We supply hand tools to joiners who repair tongue-and-groove boarding in places where no machine can be taken.
We need a wooden moulding plane, or planes, to cut both halves of the joint by hand.

1. The boards are 15.9 mm (5/8 inch) thick, softwood or hardwood, with square edges.
2. New boards must fit machine-made boarding already on the wall. The groove is 5.3 ± 0.2 mm wide, starts 5.3 ± 0.2 mm from the show face and is 9 to 10 mm deep. The tongue is 0.05 to 0.2 mm narrower than the groove and 6 to 7 mm tall.
3. Joined show faces must be flush within 0.2 mm.
4. The cut must stop by itself at full depth.
5. Every board is clamped with its show face toward the joiner, who always pushes the same way.
6. Allow for 120 N of cutting resistance on each strip about 5 mm wide, and 200 N of hand load pressing down.
7. The user sets the shaving between 0.1 and 0.4 mm with tools a joiner already carries.
8. Cutting edges must sharpen on ordinary oilstones and allow at least 10 mm of grinding back.
9. Everything needed for both halves must fit a chest space of 270 × 190 × 55 mm and weigh no more than 1 kg.
10. It lives in unheated workshops, where wood moisture swings by about 6 percentage points over a year. No removable part may seize.
11. We expect to sell 400 a year. Works cost should stay under €90.
12. The maker is a small plane-making shop. There is no money for moulds or dies, and one person does all the fitting.

The designer's answer:

**One fence for both boards**

The joint comes out flush only if the groove and the tongue are measured from the same show face. Each cut therefore needs a fence on that face.

Two separate planes are the obvious answer. With an 8 mm fence on each, plus 17 mm of sole for the tongue and 17.5 mm of body for the groove, the pair is 50.5 mm wide. That would just fit the chest's 55 mm, but there are two stocks to saw, rout and true. One stock with a shared central fence is 48 mm wide, and it is one body to make instead of two. With a single fitter and a €90 limit, I choose that.

The board stays put and the joiner always pushes the same way, so the plane is turned end for end between cuts. The irons must then lean opposite ways. If both leaned the same way, one would have to be pulled.

Each iron has its own mortise, 8 mm wide. The mortises cross in side view, so they must be kept apart sideways: 15 mm of beech stands between them. At the grip the outer cheeks are about 5.5 mm thick. The grooving one thins out to nothing at the foot of the moulding, just above the skates.

**What runs inside the groove**

Behind and ahead of the grooving iron, something narrower than 5.3 mm has to follow it down. Ahead of the edge this runner is cut away for the shavings, which leaves a thin lip at the mouth. With all 200 N on the lip's tip, the worst section is 3.3 mm high and 5.3 mm from the load. In beech 4.8 mm thick the stress is 200 × 5.3 / (4.8 × 3.3² / 6) = 122 MPa, more than the roughly 110 MPa that beech stands in bending. In 3 mm mild steel it is 195 MPa, below the 235 MPa yield.

So the runners are two skates of 3 mm S235, with 1.15 mm free on each side in the groove. Their top edges bear on a ledge in the stock, and five bought 5.5 × 25 mm countersunk wood screws hold them.

Steel on the fence faces and tonguing sole would wear better too. At 3 mm thick it adds 242 × 41.7 × 3 mm = 30 cm³, or about 0.22 kg net of the beech it replaces. That takes a plane of about 0.8 kg past the limit, so those faces stay beech.

**Holding the irons**

A screw adjuster would need several machined parts in each mortise. A beech wedge needs one routed strip, and a hammer sets it. The cost aim decides for the wedge.

The beds stand at 55° and the breasts at 65.5°. The irons thin toward the top, so the wedges taper 12.1° on the grooving side and 11.5° on the tonguing side. With friction near 0.4, each face holds up to about 22°, so both wedges lock.

The tonguing iron has the harder case, with two cuts of 120 N. Along the iron they push 240 × cos 55° = 138 N. A 300 N tap on the wedge gives 300 / (0.4 + tan (21.8° + 11.5°)) = 284 N across the iron, and the cut adds 240 × sin 55° = 197 N against the bed. Bed friction alone is then 0.4 × 481 = about 190 N. If the iron does creep up, its thicker end tightens under the wedge.

**Keeping the groove in place**

The grooving iron's tang is 7.6 mm wide, with 0.2 mm free on each side. Left to itself, that play would use up the whole tolerance on the groove's position. The rear skate therefore ends in a ridge, and a V in the iron's back sits on it. The wedge presses both flanks home, which centres the bit and backs it down to its bevel.

The bit is 5.3 mm wide at its face and relieved 1° on each flank. The V runs 60 mm up the iron, which allows 24 mm of grinding before its end meets the skate.

**Keeping the tongue in place**

The tonguing iron has two prongs with a 5.2 mm slot between them. Its blade reaches 17 mm from the fence face. It is also let 2.5 mm into the fence, so that no uncut step is left beside it.

Its tang is 7.5 mm wide and bears on the mortise's closed side. All 0.5 mm of play is on the other side. Seasonal movement takes 8 mm × 0.3 % × 6 = 0.14 mm, and I allow 0.1 mm for the broached width, so 0.26 mm remains.

**Depth stops and shavings**

With the edges 0.2 mm below the running surfaces, the stop beside the fence ends the groove at 9.7 mm. The roof of a channel in the tonguing sole ends the tongue at 6.6 mm. The channel is 5.8 mm wide, which leaves 0.3 mm on each side of the tongue.

Grooving shavings curl in a rounded cut-out in the front skate and the wood behind it. Tonguing shavings are turned out through a slanted side opening by a ramp on the wedge.

**Making 400 a year**

- **Stock:** sawn from planed beech and routed. Every profile is open to a cutter from the side or the sole. The mortises are bored in a jig and broached square, so bed and breast are straight and open right through.
- **Wedges:** routed from beech strip, with the grain along the taper.
- **Skates:** laser cut from sheet and countersunk, with the running edges ground. The ridge is milled.
- **Irons:** laser cut from annealed O1 tool steel, which hardens well and sharpens on oilstones. Bevel, taper and V are milled soft. Only the first 40 mm is hardened, so the struck end doesn't chip. Grinding comes last.

**Order of assembly**

1. Fit the wedges to their mortises.
2. Lay the grooving iron on its bed, unwedged. Slide the rear skate along the ledge until its ridge has centred the iron.
3. Lay on the front skate, clamp both, drill through them and drive the screws. Then tap in the grooving wedge.
4. Pass the tonguing iron up from below, press it against the closed side and drive its wedge.
5. Hone, set and cut a trial joint with the first pair of irons. The second pair's halves are made for old boards, not for each other (5.5 − 5 = 0.5 mm of slack), so cut its groove and its tongue too and measure each singly.

**Against the brief**

- **Board thickness:** met. The tonguing blade covers 17 mm; a thicker board keeps an uncut fin.
- **Joint sizes:** met between new boards, with the tonguing iron seated. The groove is 5.3 mm wide, 5.3 mm from the face and 9.7 mm deep; the tongue is 5.2 mm wide and 6.6 mm tall. For old boarding at the tight limit there is a second pair of irons. A 5.1 mm groove won't take the 5.2 mm tongue, so this pair has a 5 mm slot (5.1 − 5 = 0.1 mm of slack) and a 5.5 mm bit for old tongues up to 5.5 − 0.05 = 5.45 mm. Otherwise it is the same as the first, and it lies loose in the chest. It adds about 0.1 kg and a cost that has to be worked out. The loose limit stays missed: the 5.2 mm tongue has 5.5 − 5.2 = 0.3 mm of slack in a 5.5 mm groove, and an old tongue of 5.1 − 0.2 = 4.9 mm has 5.3 − 4.9 = 0.4 mm in the new groove. A third pair, with a 5.4 mm slot and a 5.1 mm bit, would bring both within 0.2 mm, but the set would then weigh 0.94 + 0.1 = 1.04 kg, so the stock must be lightened first.
- **Flush within 0.2 mm:** missed in the worst case. With the tonguing iron against its closed side, the joint's 0.1 mm of slack remains between new boards. Movement of the beech between fence and irons adds up to (6.45 + 2.5) × 0.3 % × 6 = 0.16 mm. The stock must therefore be routed and broached at the middle of its moisture swing, which halves this, and trial joints cut in damp and dry air. Wedged carelessly, the iron stands 0.5 mm out, or more if it is skewed, and the sole then rides on the tongue. A tighter tang could seize, so the tonguing bed needs a steel ridge too, and its iron a V and some play on the closed side as well, for the wedge to seat the blade sideways; that is one more part for the fitter to align. How the ridge is fixed in the bed and lined up with the fence has to be worked out. The model below doesn't have it yet, and it must be there before release. Against an old groove that starts at 5.5 mm, the faces can stand 5.5 − 5.3 + 0.1 = 0.3 mm apart, also a miss. The fence would have to adjust by 0.2 mm; the buyer is to be asked how far the wall boarding strays.
- **Self-stopping cut:** met on both sides.
- **Same stance and push:** met by turning the plane.
- **Loads:** the skate lip is met at 195 MPa. The wedges' grip and the bearing on the 1.55 mm wide wooden ledge are to be tested.
- **Shaving of 0.1 to 0.4 mm:** nothing stops the irons within this range. How finely a hammer sets them is to be tested. Deepening the cut loosens a tapered iron, so the wedge needs another tap.
- **Grinding back 10 mm:** met. The grooving iron allows 24 mm. The tonguing iron allows about 13 mm before the slot's round end reaches the tongue.
- **Chest space:** met at 242 × 169 × 48 mm, irons included. The second pair, at most 196 mm long and 19.5 mm wide, fits in the 190 − 169 = 21 mm left above.
- **Mass:** met for the plane alone at about 0.8 kg: 0.6 kg of beech and 0.24 kg of steel. With the second pair of irons it is about 0.94 kg, and the tonguing ridge comes on top. Beech a tenth denser would add 0.06 kg and reach the limit, and the ridge would break it. Dense blanks must therefore be sorted out by weight, and the full set is to be weighed with the densest stock let through.
- **Seizing:** to be tested for the wedges. In damp air they swell across the grain, by up to 22 × 0.3 % × 6 = 0.4 mm, while the stock hardly moves along its grain, so they should be eased for storage. The irons are met by calculation: the tighter, grooving tang keeps 0.4 − 0.24 = 0.16 mm.
- **Cost:** not costed. The single stock, flat-cut steel, wooden wedges and bought screws serve it. Materials and hours, with both pairs of irons and the ridge, have to be added up against €90, and the fitting hours for 400 a year against one person's time.

Two trade-offs remain. The 55° beds tear less against the grain than 45 to 50° would, but they ask for a harder push. The 12° wedges knock out easily, but they need firmer driving than slimmer ones.

design.py (build123d, millimetres) builds the pieces and their assembly, and ends with product, the parts list, where each made piece names the folder of its shop programs. Its other words: bodies: what moves as one, the first standing still; joints: a tree, each at 0 in the pose drawn; after: joints that move first; holds_by: the pair that keeps a setting, or hand, or load; stops: copies that meet at the end of a range; order: each copy with the way it comes from, and how far; show: about six seconds of the product at work; comes_out: pulls right out; yearly: how many are made in a year; spec: the ratings, loads, sizes and flows of such a product.

FILE: design.py
from math import atan, cos, degrees, radians, sin, tan

from build123d import *


# The joint that it cuts: 5/8 inch (15.9 mm) tongue-and-groove boarding
OFFSET = 5.3  # from the fence to the groove, and to the tongue
GROOVE_W, GROOVE_DEPTH = 5.3, 9.5
TONGUE_W, TONGUE_H = 5.2, 6.4
OLD_BIT_W, OLD_SLOT_W = 5.5, 5  # second pair of irons, for old boarding with thick tongues or narrow grooves
SHAVING = 0.2  # the edges stand so far below the sole

# Stock: x from heel to toe, y up from the foot of the fence, z from the tonguing side
LENGTH, HEIGHT = 242, 90
WIDTH, FENCE_Z = 48, 17
SOLE_Y, FENCE_T = 10.5, 13.5
LEDGE_Y, OVOLO_R, STEP_Y, STEP = 35.5, 8, 45, 1.5
CORNER_R, EDGE_R = 12, 5
GOUGE_Y, GOUGE_R, GOUGE_L, GOUGE_SLOPE = 58.5, 3, 8, 25
GRIP_Z, SHOULDER_Y, SHOULDER_CHAMFER = 6, 60, 1  # shoulder of the tonguing side, on which the plane lies steady
FAR_GOUGE_Y = SHOULDER_Y + GOUGE_R + 0.5
CHANNEL_W = TONGUE_W + 0.6
BED, BREAST = 55, 65.5
MORTISE_W = 8
GROOVE_BED_X, GROOVE_MOUTH = 145.5, 10  # at the sole
TONGUE_BED_X, TONGUE_MOUTH = 93, 8
LET_IN = 2.5  # the tonguing iron is let into the fence, so that it leaves no step on the board
ESCAPE_Y, ESCAPE_R = 64, 3.5
CURL_X, CURL_Y, CURL_TOP_R, CURL_LOW_R = 166, 31, 10.5, 7  # the shaving curls here
PILOT_D, PILOT_DEPTH = 4, 24

# Skates and their screws
SKATE_T, SKATE_R, SKATE_NOSE, SKATE_GAP = 3, 1.5, 1, 0.2
RIDGE_H, RIDGE_LAND = 1, 0.6
HEAD_D, SLOT_W = 11, 1.2
SCREW_D, SCREW_L, SLOT_DEPTH, HOLE_D = 5.5, 25, 1.3, 7
SCREW_Y = 26.5
SCREW_X, SCREW_PITCH = 13, 53.5
REAR_SCREWS = [SCREW_X + SCREW_PITCH * i for i in range(3)]
FRONT_SCREWS = [184, LENGTH - SCREW_X]
SLOT_ANGLES = [0, -35, 55, 25, 45]

# Irons: x up the bed from the edge, z from the back; y from the middle of the grooving iron, and from the tonguing iron's side next to the fence
GROOVE_IRON_L, GROOVE_IRON_T = 181, 7
TONGUE_IRON_L, TONGUE_IRON_T = 196, 5.5  # thickness at the edge
TOP_T, BEVEL = 2, 27
HARD_L = 40  # only the bit is hardened, and the tang stays soft for the hammer
RELIEF = 1  # the flanks fall away behind the edge, so that they don't bind in the cut
BIT_L, FLARE_L = 45, 8  # the grooving bit widens to its tang inside the mortise
VEE_DEPTH = RIDGE_H + RIDGE_LAND / 2  # the wedge presses both flanks of the V on the ridge
VEE_L, VEE_RUN_OUT = 60, 10
VEE_ROOT_R, VEE_ROOT_Z = 0.5, 0.85  # a round root, against cracks in the quench
BLADE_W = FENCE_Z + LET_IN  # out to the stock's side, for boards to 17 mm
BLADE_L, BLADE_SLOT_L, ROOT_R = 51, 28, 3
PRONG_W = LET_IN + OFFSET
GROOVE_TANG_W = MORTISE_W - 0.4  # free enough for the ridge to centre the bit
TONGUE_PLAY = 0.5  # a running fit in wood, all on the open side: the closed side keeps this iron in line
TONGUE_TANG_W = MORTISE_W - TONGUE_PLAY
TANG_X = 115  # both tangs are parallel so far, right through the mortise
TANG_TOP_W, TANG_R = 5, 2

# Wedges: x up the iron's face from its edge, y toward the breast
WEDGE_T = MORTISE_W - 0.4
BITE = 0.04  # driven home, a wedge is squeezed so much by the iron and by the breast
POINT_X, POINT_T, KNEE_X = 10, 0.6, 20  # the grooving wedge's point slopes up to the breast, under the front skate's horn
GROOVE_NECK, TONGUE_NECK = (101, 128), (106, 138)  # from the shoulder to the finial
NECK_W, HOLLOW_L = 19, 8
NECK_R = 1.6  # the cutter's radius under the finial
FINIAL = [(12, 30), (34, 19), (38, 9), (29, 0)]  # ends of its arcs, from the neck
RAMP_L = 24
GROOVE_RAMP, TONGUE_RAMP = 1.8, WEDGE_T - 2  # taken off a side at the point

# Travels: a wedge eased and drawn right out; the grooving iron comes out at the top, the tonguing iron at the sole
EASE, WEDGE_OUT = 15, 100
GROOVE_OUT, TONGUE_OUT = 115, 210
TONGUE_BACK = 10.5  # until its blade meets the stock

# Worked out
STOP_Y = SOLE_Y + GROOVE_DEPTH
FACE_Z = FENCE_Z + FENCE_T
GROOVE_Z = FACE_Z + OFFSET + GROOVE_W / 2
SEAT_Z = GROOVE_Z - SKATE_T / 2
CHANNEL_Z = FENCE_Z - OFFSET - TONGUE_W / 2
GROOVE_SIDE_Z, TONGUE_SIDE_Z = GROOVE_Z - MORTISE_W / 2, FENCE_Z + LET_IN  # closed sides of the mortises


class Throat:
    """Bed, breast and iron of one side; lean is -1 where the iron leans to the heel, 1 to the toe."""

    def __init__(self, x, mouth, side_z, lean, iron_l, iron_t):
        self.x, self.mouth, self.side_z, self.lean, self.iron_l, self.iron_t = x, mouth, side_z, lean, iron_l, iron_t
        self.taper = degrees(atan((iron_t - TOP_T) / iron_l))
        self.wedge_angle = BREAST - BED + self.taper
        self.up = self.way(BED)
        self.normal = self.way(BED + 90)
        self.foot = Vector(x, SOLE_Y, side_z) - self.up * ((SHAVING + iron_t * self.normal.Y) / self.up.Y)
        self.edge = self.foot + self.normal * iron_t

    def way(self, angle):
        return Vector(self.lean * cos(radians(angle)), sin(radians(angle)), 0)

    def bed(self, y):
        return self.x + self.lean * (y - SOLE_Y) / tan(radians(BED)), y

    def breast(self, y):
        return self.x + self.lean * ((y - SOLE_Y) / tan(radians(BREAST)) - self.mouth), y

    def wedge_width(self, x):
        """From the iron's face to the breast, x above the edge."""
        gap = (Vector(*self.breast(SOLE_Y)) - self.edge).dot(self.way(BREAST + 90))
        return gap / cos(radians(self.wedge_angle)) + x * tan(radians(self.wedge_angle))

    def iron_place(self, off_side):
        return Plane(self.foot - Vector(0, 0, self.lean * off_side), self.up, self.normal).location

    def wedge_place(self):
        driven = self.way(BREAST - self.wedge_angle / 2) * (BITE / sin(radians(self.wedge_angle / 2)))
        open_side = self.edge - driven - Vector(0, 0, self.lean * (MORTISE_W + WEDGE_T) / 2)
        return Plane(open_side, self.way(BED - self.taper), (0, 0, self.lean)).location


GROOVE = Throat(GROOVE_BED_X, GROOVE_MOUTH, GROOVE_SIDE_Z, -1, GROOVE_IRON_L, GROOVE_IRON_T)
TONGUE = Throat(TONGUE_BED_X, TONGUE_MOUTH, TONGUE_SIDE_Z, 1, TONGUE_IRON_L, TONGUE_IRON_T)
SIDES = {"grooving": GROOVE, "tonguing": TONGUE}
GROOVE_DOWN = VEE_L - (LEDGE_Y - GROOVE.foot.Y) / GROOVE.up.Y  # until the end of its V meets the ridge
IRON_TRAVEL = {"grooving": [-GROOVE_OUT, GROOVE_DOWN], "tonguing": [-TONGUE_BACK, TONGUE_OUT]}


def curl_sketch():
    """The rounded cut-out ahead of the grooving iron, in the front skate and the wood behind it."""
    waist_y = CURL_Y - CURL_TOP_R
    low, top = (GROOVE_BED_X, waist_y - CURL_LOW_R), (GROOVE_BED_X - GROOVE_MOUTH, CURL_Y)
    with BuildSketch() as curl:
        with BuildLine():
            Polyline((CURL_X - CURL_TOP_R, CURL_Y), top, low, (CURL_X - CURL_LOW_R, low[1]))
            RadiusArc((CURL_X - CURL_LOW_R, low[1]), (CURL_X, waist_y), -CURL_LOW_R)
            RadiusArc((CURL_X, waist_y), (CURL_X - CURL_TOP_R, CURL_Y), -CURL_TOP_R)
        make_face()
    return curl.sketch


def escapement_sketch():
    """The tonguing side's slanted opening, which runs on through the fence."""
    with BuildSketch() as slot:  # above the fence
        foot = TONGUE.bed(-TONGUE_MOUTH)
        Polygon(foot, TONGUE.bed(ESCAPE_Y), TONGUE.breast(ESCAPE_Y), TONGUE.breast(SOLE_Y), (foot[0] - TONGUE_MOUTH, foot[1]), align=None)
        fillet(slot.vertices().group_by(Axis.Y)[-1], ESCAPE_R)
    return slot.sketch


def make_stock():
    with BuildPart() as stock:
        # Grip, with rounded corners and edges
        with BuildSketch(Plane.XY.offset(GRIP_Z)) as grip:
            with Locations((0, GOUGE_Y)):
                Rectangle(LENGTH, HEIGHT - GOUGE_Y, align=Align.MIN)
            fillet(grip.vertices().group_by(Axis.Y)[-1], CORNER_R)
        extrude(amount=WIDTH - GRIP_Z)
        rims = stock.edges().group_by(Axis.Z)
        fillet((rims[0] + rims[-1]).filter_by(lambda edge: edge.center().Y > GOUGE_Y + 1), EDGE_R)
        # Body: step and ovolo, skate seat, depth stop, fence, tonguing sole and shoulder
        crown, root = (LEDGE_Y + OVOLO_R, WIDTH - STEP), (LEDGE_Y, WIDTH - STEP - OVOLO_R)
        with BuildSketch(Plane.YZ):
            with BuildLine():
                Polyline(root, (LEDGE_Y, SEAT_Z), (STOP_Y, SEAT_Z), (STOP_Y, FACE_Z), (0, FACE_Z), (0, FENCE_Z), (SOLE_Y, FENCE_Z),
                         (SOLE_Y, 0), (SHOULDER_Y - SHOULDER_CHAMFER, 0), (SHOULDER_Y, SHOULDER_CHAMFER), (SHOULDER_Y, GRIP_Z),
                         (FAR_GOUGE_Y, GRIP_Z), (FAR_GOUGE_Y, FACE_Z), (GOUGE_Y, FACE_Z), (GOUGE_Y, WIDTH),
                         (STEP_Y, WIDTH), (STEP_Y, WIDTH - STEP), crown)
                RadiusArc(crown, root, -OVOLO_R)
            make_face()
            with Locations((SOLE_Y, CHANNEL_Z)):  # channel for the tongue
                Rectangle(2 * TONGUE_H, CHANNEL_W, mode=Mode.SUBTRACT)
        extrude(amount=LENGTH)
        # Gouge cuts that stop the rounded edges
        for x, inward in (0, 1), (LENGTH, -1):
            for y, z, outward in (FAR_GOUGE_Y, GRIP_Z, -1), (GOUGE_Y, WIDTH, 1):
                with Locations(gouge_plane(x, inward, y, z, outward)):
                    Cylinder(GOUGE_R, 4 * GOUGE_L, mode=Mode.SUBTRACT)
        # The two mortises, which cross in side view without meeting
        for throat in GROOVE, TONGUE:
            with BuildSketch(Plane.XY.offset(throat.side_z)):
                Polygon(throat.bed(SOLE_Y), throat.bed(HEIGHT), throat.breast(HEIGHT), throat.breast(SOLE_Y), align=None)
            extrude(amount=MORTISE_W, dir=(0, 0, -throat.lean), mode=Mode.SUBTRACT)
        # Ways out for the shavings
        with BuildSketch(Plane.XY.offset(GROOVE_SIDE_Z)):
            add(curl_sketch())
        extrude(amount=MORTISE_W, mode=Mode.SUBTRACT)
        extrude(escapement_sketch(), TONGUE_SIDE_Z, dir=(0, 0, 1), mode=Mode.SUBTRACT)
        with Locations(*[(x, SCREW_Y, SEAT_Z) for x in REAR_SCREWS + FRONT_SCREWS]):
            # Full size through the thin lip over the depth stop, which a thread would split
            CounterBoreHole(PILOT_D / 2, SCREW_D / 2, SEAT_Z - FACE_Z, PILOT_DEPTH)
    return stock.part


def gouge_plane(x, inward, y, z, outward):
    """Its z axis is the gouge's, sloping from the end of the stock out through the side."""
    slope = radians(GOUGE_SLOPE)
    return Plane((x + inward * GOUGE_L, y, z + outward * GOUGE_R / cos(slope)), z_dir=(inward * cos(slope), 0, outward * sin(slope)))


def ridge_point(y):
    """On the crest of the rear skate's ridge, which stands proud of the bed."""
    return Vector(GROOVE.bed(y)) + (RIDGE_H / sin(radians(BED)), 0)


def rear_skate_sketch(sole_y=SOLE_Y):
    nose = ridge_point(SOLE_Y + SKATE_NOSE)  # a land in place of a feather point
    with BuildSketch() as plate:
        Polygon((0, sole_y), (nose.X, sole_y), nose, ridge_point(LEDGE_Y), (0, LEDGE_Y), align=None)
        fillet(plate.vertices().group_by(Axis.Y)[0].sort_by(Axis.X)[0], SKATE_R)
    return plate.sketch


def make_rear_skate():
    with BuildPart() as skate:
        extrude(rear_skate_sketch(), SKATE_T)
        with BuildSketch(Plane(ridge_point(SOLE_Y), GROOVE.normal, -GROOVE.up)):  # ridge for the iron's V
            with Locations((0, 0), (0, SKATE_T)):
                RegularPolygon((SKATE_T - RIDGE_LAND) / 2, 4)
        extrude(amount=2 * LEDGE_Y, both=True, mode=Mode.SUBTRACT)
        with Locations(*[(x, SCREW_Y, SKATE_T) for x in REAR_SCREWS]):
            CounterSinkHole(HOLE_D / 2, HEAD_D / 2, counter_sink_angle=90)
    return skate.part


def front_skate_sketch(sole_y=SOLE_Y):
    clear = Vector(SKATE_GAP, 0)
    with BuildSketch() as plate:
        Polygon(Vector(GROOVE.breast(sole_y)) + clear, (LENGTH, sole_y), (LENGTH, LEDGE_Y), Vector(GROOVE.breast(LEDGE_Y)) + clear, align=None)
        fillet(plate.vertices().group_by(Axis.Y)[0].sort_by(Axis.X)[-1], SKATE_R)
        add(curl_sketch(), mode=Mode.SUBTRACT)
    return plate.sketch


def make_front_skate():
    with BuildPart() as skate:
        extrude(front_skate_sketch(), SKATE_T)
        with Locations(*[(x, SCREW_Y, SKATE_T) for x in FRONT_SCREWS]):
            CounterSinkHole(HOLE_D / 2, HEAD_D / 2, counter_sink_angle=90)
    return skate.part


def iron_side(throat):
    """An iron from the side: bevel down, and thinner toward the top."""
    heel = throat.iron_t / tan(radians(BEVEL))
    with BuildSketch() as side:
        Polygon((0, throat.iron_t), (heel, 0), (throat.iron_l, 0), (throat.iron_l, TOP_T), align=None)
    return side.sketch


def grooving_iron_sketch(stock=0, bit_w=GROOVE_W):
    bit, tang = bit_w / 2 + stock, GROOVE_TANG_W / 2
    half = [(0, bit), (BIT_L, bit), (BIT_L + FLARE_L, tang), (TANG_X, tang), (GROOVE_IRON_L, TANG_TOP_W / 2)]
    with BuildSketch() as blank:
        Polygon(*[(x, -y) for x, y in half], *half[::-1], align=None)
        fillet(blank.vertices().group_by(Axis.X)[-1], TANG_R)
    return blank.sketch


def make_grooving_iron(bit_w=GROOVE_W):
    with BuildPart() as iron:
        extrude(grooving_iron_sketch(bit_w=bit_w), GROOVE_IRON_T)
        extrude(Plane.XZ * iron_side(GROOVE), GROOVE_TANG_W, both=True, mode=Mode.INTERSECT)
        with BuildSketch(Plane.YZ):  # relieved flanks of the bit
            Rectangle(GROOVE_TANG_W, GROOVE_IRON_T, align=(Align.CENTER, Align.MIN))
            Trapezoid(bit_w, GROOVE_IRON_T, 90 - RELIEF, rotation=180, align=(Align.CENTER, Align.MAX), mode=Mode.SUBTRACT)
        extrude(amount=BIT_L, mode=Mode.SUBTRACT)
        with BuildSketch(Plane.YZ.offset(VEE_L)) as vee:  # V for the skate's ridge, which runs out inside the mortise
            RegularPolygon(VEE_DEPTH, 4)
            with Locations((0, VEE_ROOT_Z)):
                Circle(VEE_ROOT_R)
        extrude(amount=-VEE_L, mode=Mode.SUBTRACT)
        extrude(vee.sketch, 2 * VEE_RUN_OUT, dir=(VEE_RUN_OUT, 0, -VEE_DEPTH), mode=Mode.SUBTRACT)
    return iron.part


def tonguing_iron_sketch(stock=0, slot_w=TONGUE_W):
    tang = TONGUE_TANG_W + stock
    with BuildSketch() as blank:
        Polygon((0, -stock), (TONGUE_IRON_L, -stock), (TONGUE_IRON_L, TANG_TOP_W), (TANG_X, tang), (BLADE_L, tang), (BLADE_L, BLADE_W), (0, BLADE_W),
                align=None)
        fillet(blank.vertices().sort_by_distance((BLADE_L, tang, 0))[0], ROOT_R)
        fillet(blank.vertices().group_by(Axis.X)[-1], TANG_R)
        with Locations((0, PRONG_W + slot_w / 2)):  # slot that leaves the tongue
            SlotOverall(2 * BLADE_SLOT_L, slot_w - 2 * stock, mode=Mode.SUBTRACT)
    return blank.sketch


def make_tonguing_iron(slot_w=TONGUE_W):
    with BuildPart() as iron:
        extrude(tonguing_iron_sketch(slot_w=slot_w), TONGUE_IRON_T)
        extrude(Plane.XZ * iron_side(TONGUE), BLADE_W, dir=(0, 1, 0), mode=Mode.INTERSECT)
        with BuildSketch(Plane.YZ.shift_origin((0, PRONG_W + slot_w / 2, 0))):  # relieved flanks of the slot
            Trapezoid(slot_w + 2 * TONGUE_IRON_T * tan(radians(RELIEF)), TONGUE_IRON_T, 90 - RELIEF, align=(Align.CENTER, Align.MIN))
        extrude(amount=BLADE_SLOT_L - slot_w / 2, mode=Mode.SUBTRACT)
    return iron.part


def make_old_boarding_irons():
    """The second pair, which lies loose in the chest and goes into the plane like the first."""
    return make_grooving_iron(OLD_BIT_W), make_tonguing_iron(OLD_SLOT_W)


def wedge_sketch(throat, shoulder_x, finial_x):
    if throat is GROOVE:
        point = (POINT_X, POINT_T), (KNEE_X, throat.wedge_width(KNEE_X))
    else:  # tight on the breast down to its tip, so that no shaving gets between them
        point = [(POINT_X, throat.wedge_width(POINT_X))]
    shoulder, hollow, neck = (shoulder_x, throat.wedge_width(shoulder_x)), (shoulder_x + HOLLOW_L, NECK_W), (finial_x, NECK_W)
    with BuildSketch() as side:
        with BuildLine():
            Polyline((finial_x + FINIAL[-1][0], 0), (POINT_X, 0), *point, shoulder)
            TangentArc(hollow, shoulder, tangent=(-1, 0))
            Line(hollow, neck)
            start, heading = neck, (0, 1)
            for x, y in FINIAL:
                arc = TangentArc(start, (finial_x + x, y), tangent=heading)
                start, heading = arc @ 1, arc % 1
        make_face()
        fillet(side.vertices().sort_by_distance((*neck, 0))[0], NECK_R)
    return side.sketch


def make_grooving_wedge():
    with BuildPart() as wedge:
        extrude(wedge_sketch(GROOVE, *GROOVE_NECK), WEDGE_T, dir=(0, 0, 1))
        with BuildSketch(Plane.XZ):  # the point goes down into the groove, so it is narrower than the iron
            for z, inward in (0, 1), (WEDGE_T, -1):
                Polygon(*[(POINT_X, z), (POINT_X + RAMP_L, z), (POINT_X, z + inward * GROOVE_RAMP)][::inward], align=None)
        extrude(amount=NECK_W, both=True, mode=Mode.SUBTRACT)
    return wedge.part


def make_tonguing_wedge():
    with BuildPart() as wedge:
        extrude(wedge_sketch(TONGUE, *TONGUE_NECK), WEDGE_T, dir=(0, 0, 1))
        with BuildSketch(Plane.XZ):  # ramp that starts behind the fence's face and turns the shavings out sideways
            Polygon((POINT_X, 0), (POINT_X + RAMP_L, 0), (POINT_X, TONGUE_RAMP), align=None)
        extrude(amount=NECK_W, both=True, mode=Mode.SUBTRACT)
    return wedge.part


def make_screw():
    """Slotted countersunk wood screw."""
    r = SCREW_D / 2
    with BuildPart() as screw:
        with BuildSketch(Plane.XZ):
            Polygon((0, 0), (0, -SCREW_L), (0.2, -SCREW_L), (r, 1.2 * SCREW_D - SCREW_L), (r, r - HEAD_D / 2), (HEAD_D / 2, 0), align=None)
        revolve(axis=Axis.Z)
        Box(HEAD_D, SLOT_W, 2 * SLOT_DEPTH, mode=Mode.SUBTRACT)
    return screw.part


if __name__ == "__main__":
    screw = make_screw()
    assembly = Compound(children=[
        Location() * make_stock(),  # Stock-1
        Pos(Z=SEAT_Z) * make_rear_skate(),  # Rear skate-1
        Pos(Z=SEAT_Z) * make_front_skate(),  # Front skate-1
        *[Pos(x, SCREW_Y, SEAT_Z + SKATE_T) * Rot(Z=angle) * screw for x, angle in zip(REAR_SCREWS + FRONT_SCREWS, SLOT_ANGLES)],  # Screw
        GROOVE.iron_place(MORTISE_W / 2) * make_grooving_iron(),  # Grooving iron-1
        TONGUE.iron_place(0) * make_tonguing_iron(),  # Tonguing iron-1
        GROOVE.wedge_place() * make_grooving_wedge(),  # Grooving wedge-1
        TONGUE.wedge_place() * make_tonguing_wedge(),  # Tonguing wedge-1
    ])

product = {
    "name": "Double-ended tongue-and-groove match plane",
    "yearly": 400,
    "pieces": {  # the wood is all beech; teak oil is its golden-brown finish
        "Stock": {"folder": "stock", "material": "beech", "finish": "teak oil"},
        "Rear skate": {"folder": "rear_skate", "material": "mild steel S235", "finish": "steel"},
        "Front skate": {"folder": "front_skate", "material": "mild steel S235", "finish": "steel"},
        "Grooving iron": {"folder": "grooving_iron", "material": "tool steel O1", "finish": "steel"},
        "Tonguing iron": {"folder": "tonguing_iron", "material": "tool steel O1", "finish": "steel"},
        "Grooving wedge": {"folder": "grooving_wedge", "material": "beech", "finish": "teak oil"},
        "Tonguing wedge": {"folder": "tonguing_wedge", "material": "beech", "finish": "teak oil"},
        "Screw": {"bought": f"WOOD {SCREW_D}x{SCREW_L}", "finish": "steel"},
    },
    "bodies": {
        "stock": ["Stock-1"],
        "grooving iron": ["Grooving iron-1"], "grooving wedge": ["Grooving wedge-1"],
        "tonguing iron": ["Tonguing iron-1"], "tonguing wedge": ["Tonguing wedge-1"],
    },
    # Friction of the driven taper holds wedge and iron, and bed, breast, cheeks and the skate's ridge guide them.
    "joints": [joint for side, throat in SIDES.items() for joint in (
        {"name": f"{side} wedge", "type": "slide", "on": "stock", "moves": f"{side} wedge", "at": throat.edge, "axis": throat.way(BREAST),
         "range": [0, WEDGE_OUT], "comes_out": True, "holds_by": [f"{side.title()} wedge-1", "Stock-1"]},
        {"name": f"{side} iron", "type": "slide", "on": "stock", "moves": f"{side} iron", "at": throat.edge, "axis": -throat.up,
         "range": IRON_TRAVEL[side], "comes_out": True, "after": {f"{side} wedge": EASE},
         "holds_by": [f"{side.title()} wedge-1", f"{side.title()} iron-1"]})],

    "stops": [*({"joint": f"{side} wedge", "at": 0, "between": [f"{side.title()} wedge-1", f"{side.title()} iron-1"]} for side in SIDES),
              {"joint": "grooving iron", "at": GROOVE_DOWN, "between": ["Grooving iron-1", "Rear skate-1"]},
              {"joint": "tonguing iron", "at": -TONGUE_BACK, "between": ["Tonguing iron-1", "Stock-1"]}],
    "order": [
        {"put": ["Stock-1"]},
        {"put": ["Grooving iron-1"], "from": GROOVE.up, "travel": GROOVE_OUT},
        # The iron is held flat on its bed by a thumb, unwedged and free to shift sideways. The rear skate slides along the ledge
        # until its ridge has centred the iron and bears on both flanks of the V; it is clamped, drilled through and screwed there
        {"put": ["Rear skate-1"], "path": [[-5, 0, 0], [0, 0, 20]]},
        {"put": ["Front skate-1"], "from": [0, 0, 1], "travel": 20},
        {"put": [f"Screw-{i + 1}" for i in range(len(SLOT_ANGLES))], "from": [0, 0, 1], "travel": SCREW_L + 10},
        {"put": ["Grooving wedge-1"], "from": GROOVE.way(BREAST), "travel": WEDGE_OUT},
        # The blade is pressed against the closed side, through the escapement, and held there while its wedge is driven
        {"put": ["Tonguing iron-1"], "path": [[0, 0, -TONGUE_PLAY / 2], -TONGUE.up * TONGUE_OUT]},
        {"put": ["Tonguing wedge-1"], "from": TONGUE.way(BREAST), "travel": WEDGE_OUT},
    ],

    # The cut pushes back on the grooving bit and on each prong, and the user leans on the skates
    "spec": {"size": [LENGTH, None, None], "grams": 750,
             "loads": [{"on": f"{side.title()} iron-1", "newtons": 120, "way": [SIDES[side].lean, 0, 0], "at": [SIDES[side].edge.X, SIDES[side].edge.Y, z]}
                       for side, z in (("grooving", GROOVE_Z), *(("tonguing", CHANNEL_Z + way * (TONGUE_W + OFFSET) / 2) for way in (1, -1)))]
             + [{"on": f"{end} skate-1", "newtons": 200, "way": [0, 1, 0], "at": [x, SOLE_Y, GROOVE_Z]}
                for end, x in (("Rear", GROOVE_BED_X), ("Front", CURL_X - CURL_LOW_R))]},
    "show": [{"move": {f"{side} {piece}": to}, "seconds": 0.8} for side in SIDES
             for piece, to in (("wedge", 55), ("iron", 20), ("iron", 0), ("wedge", 0))],
}
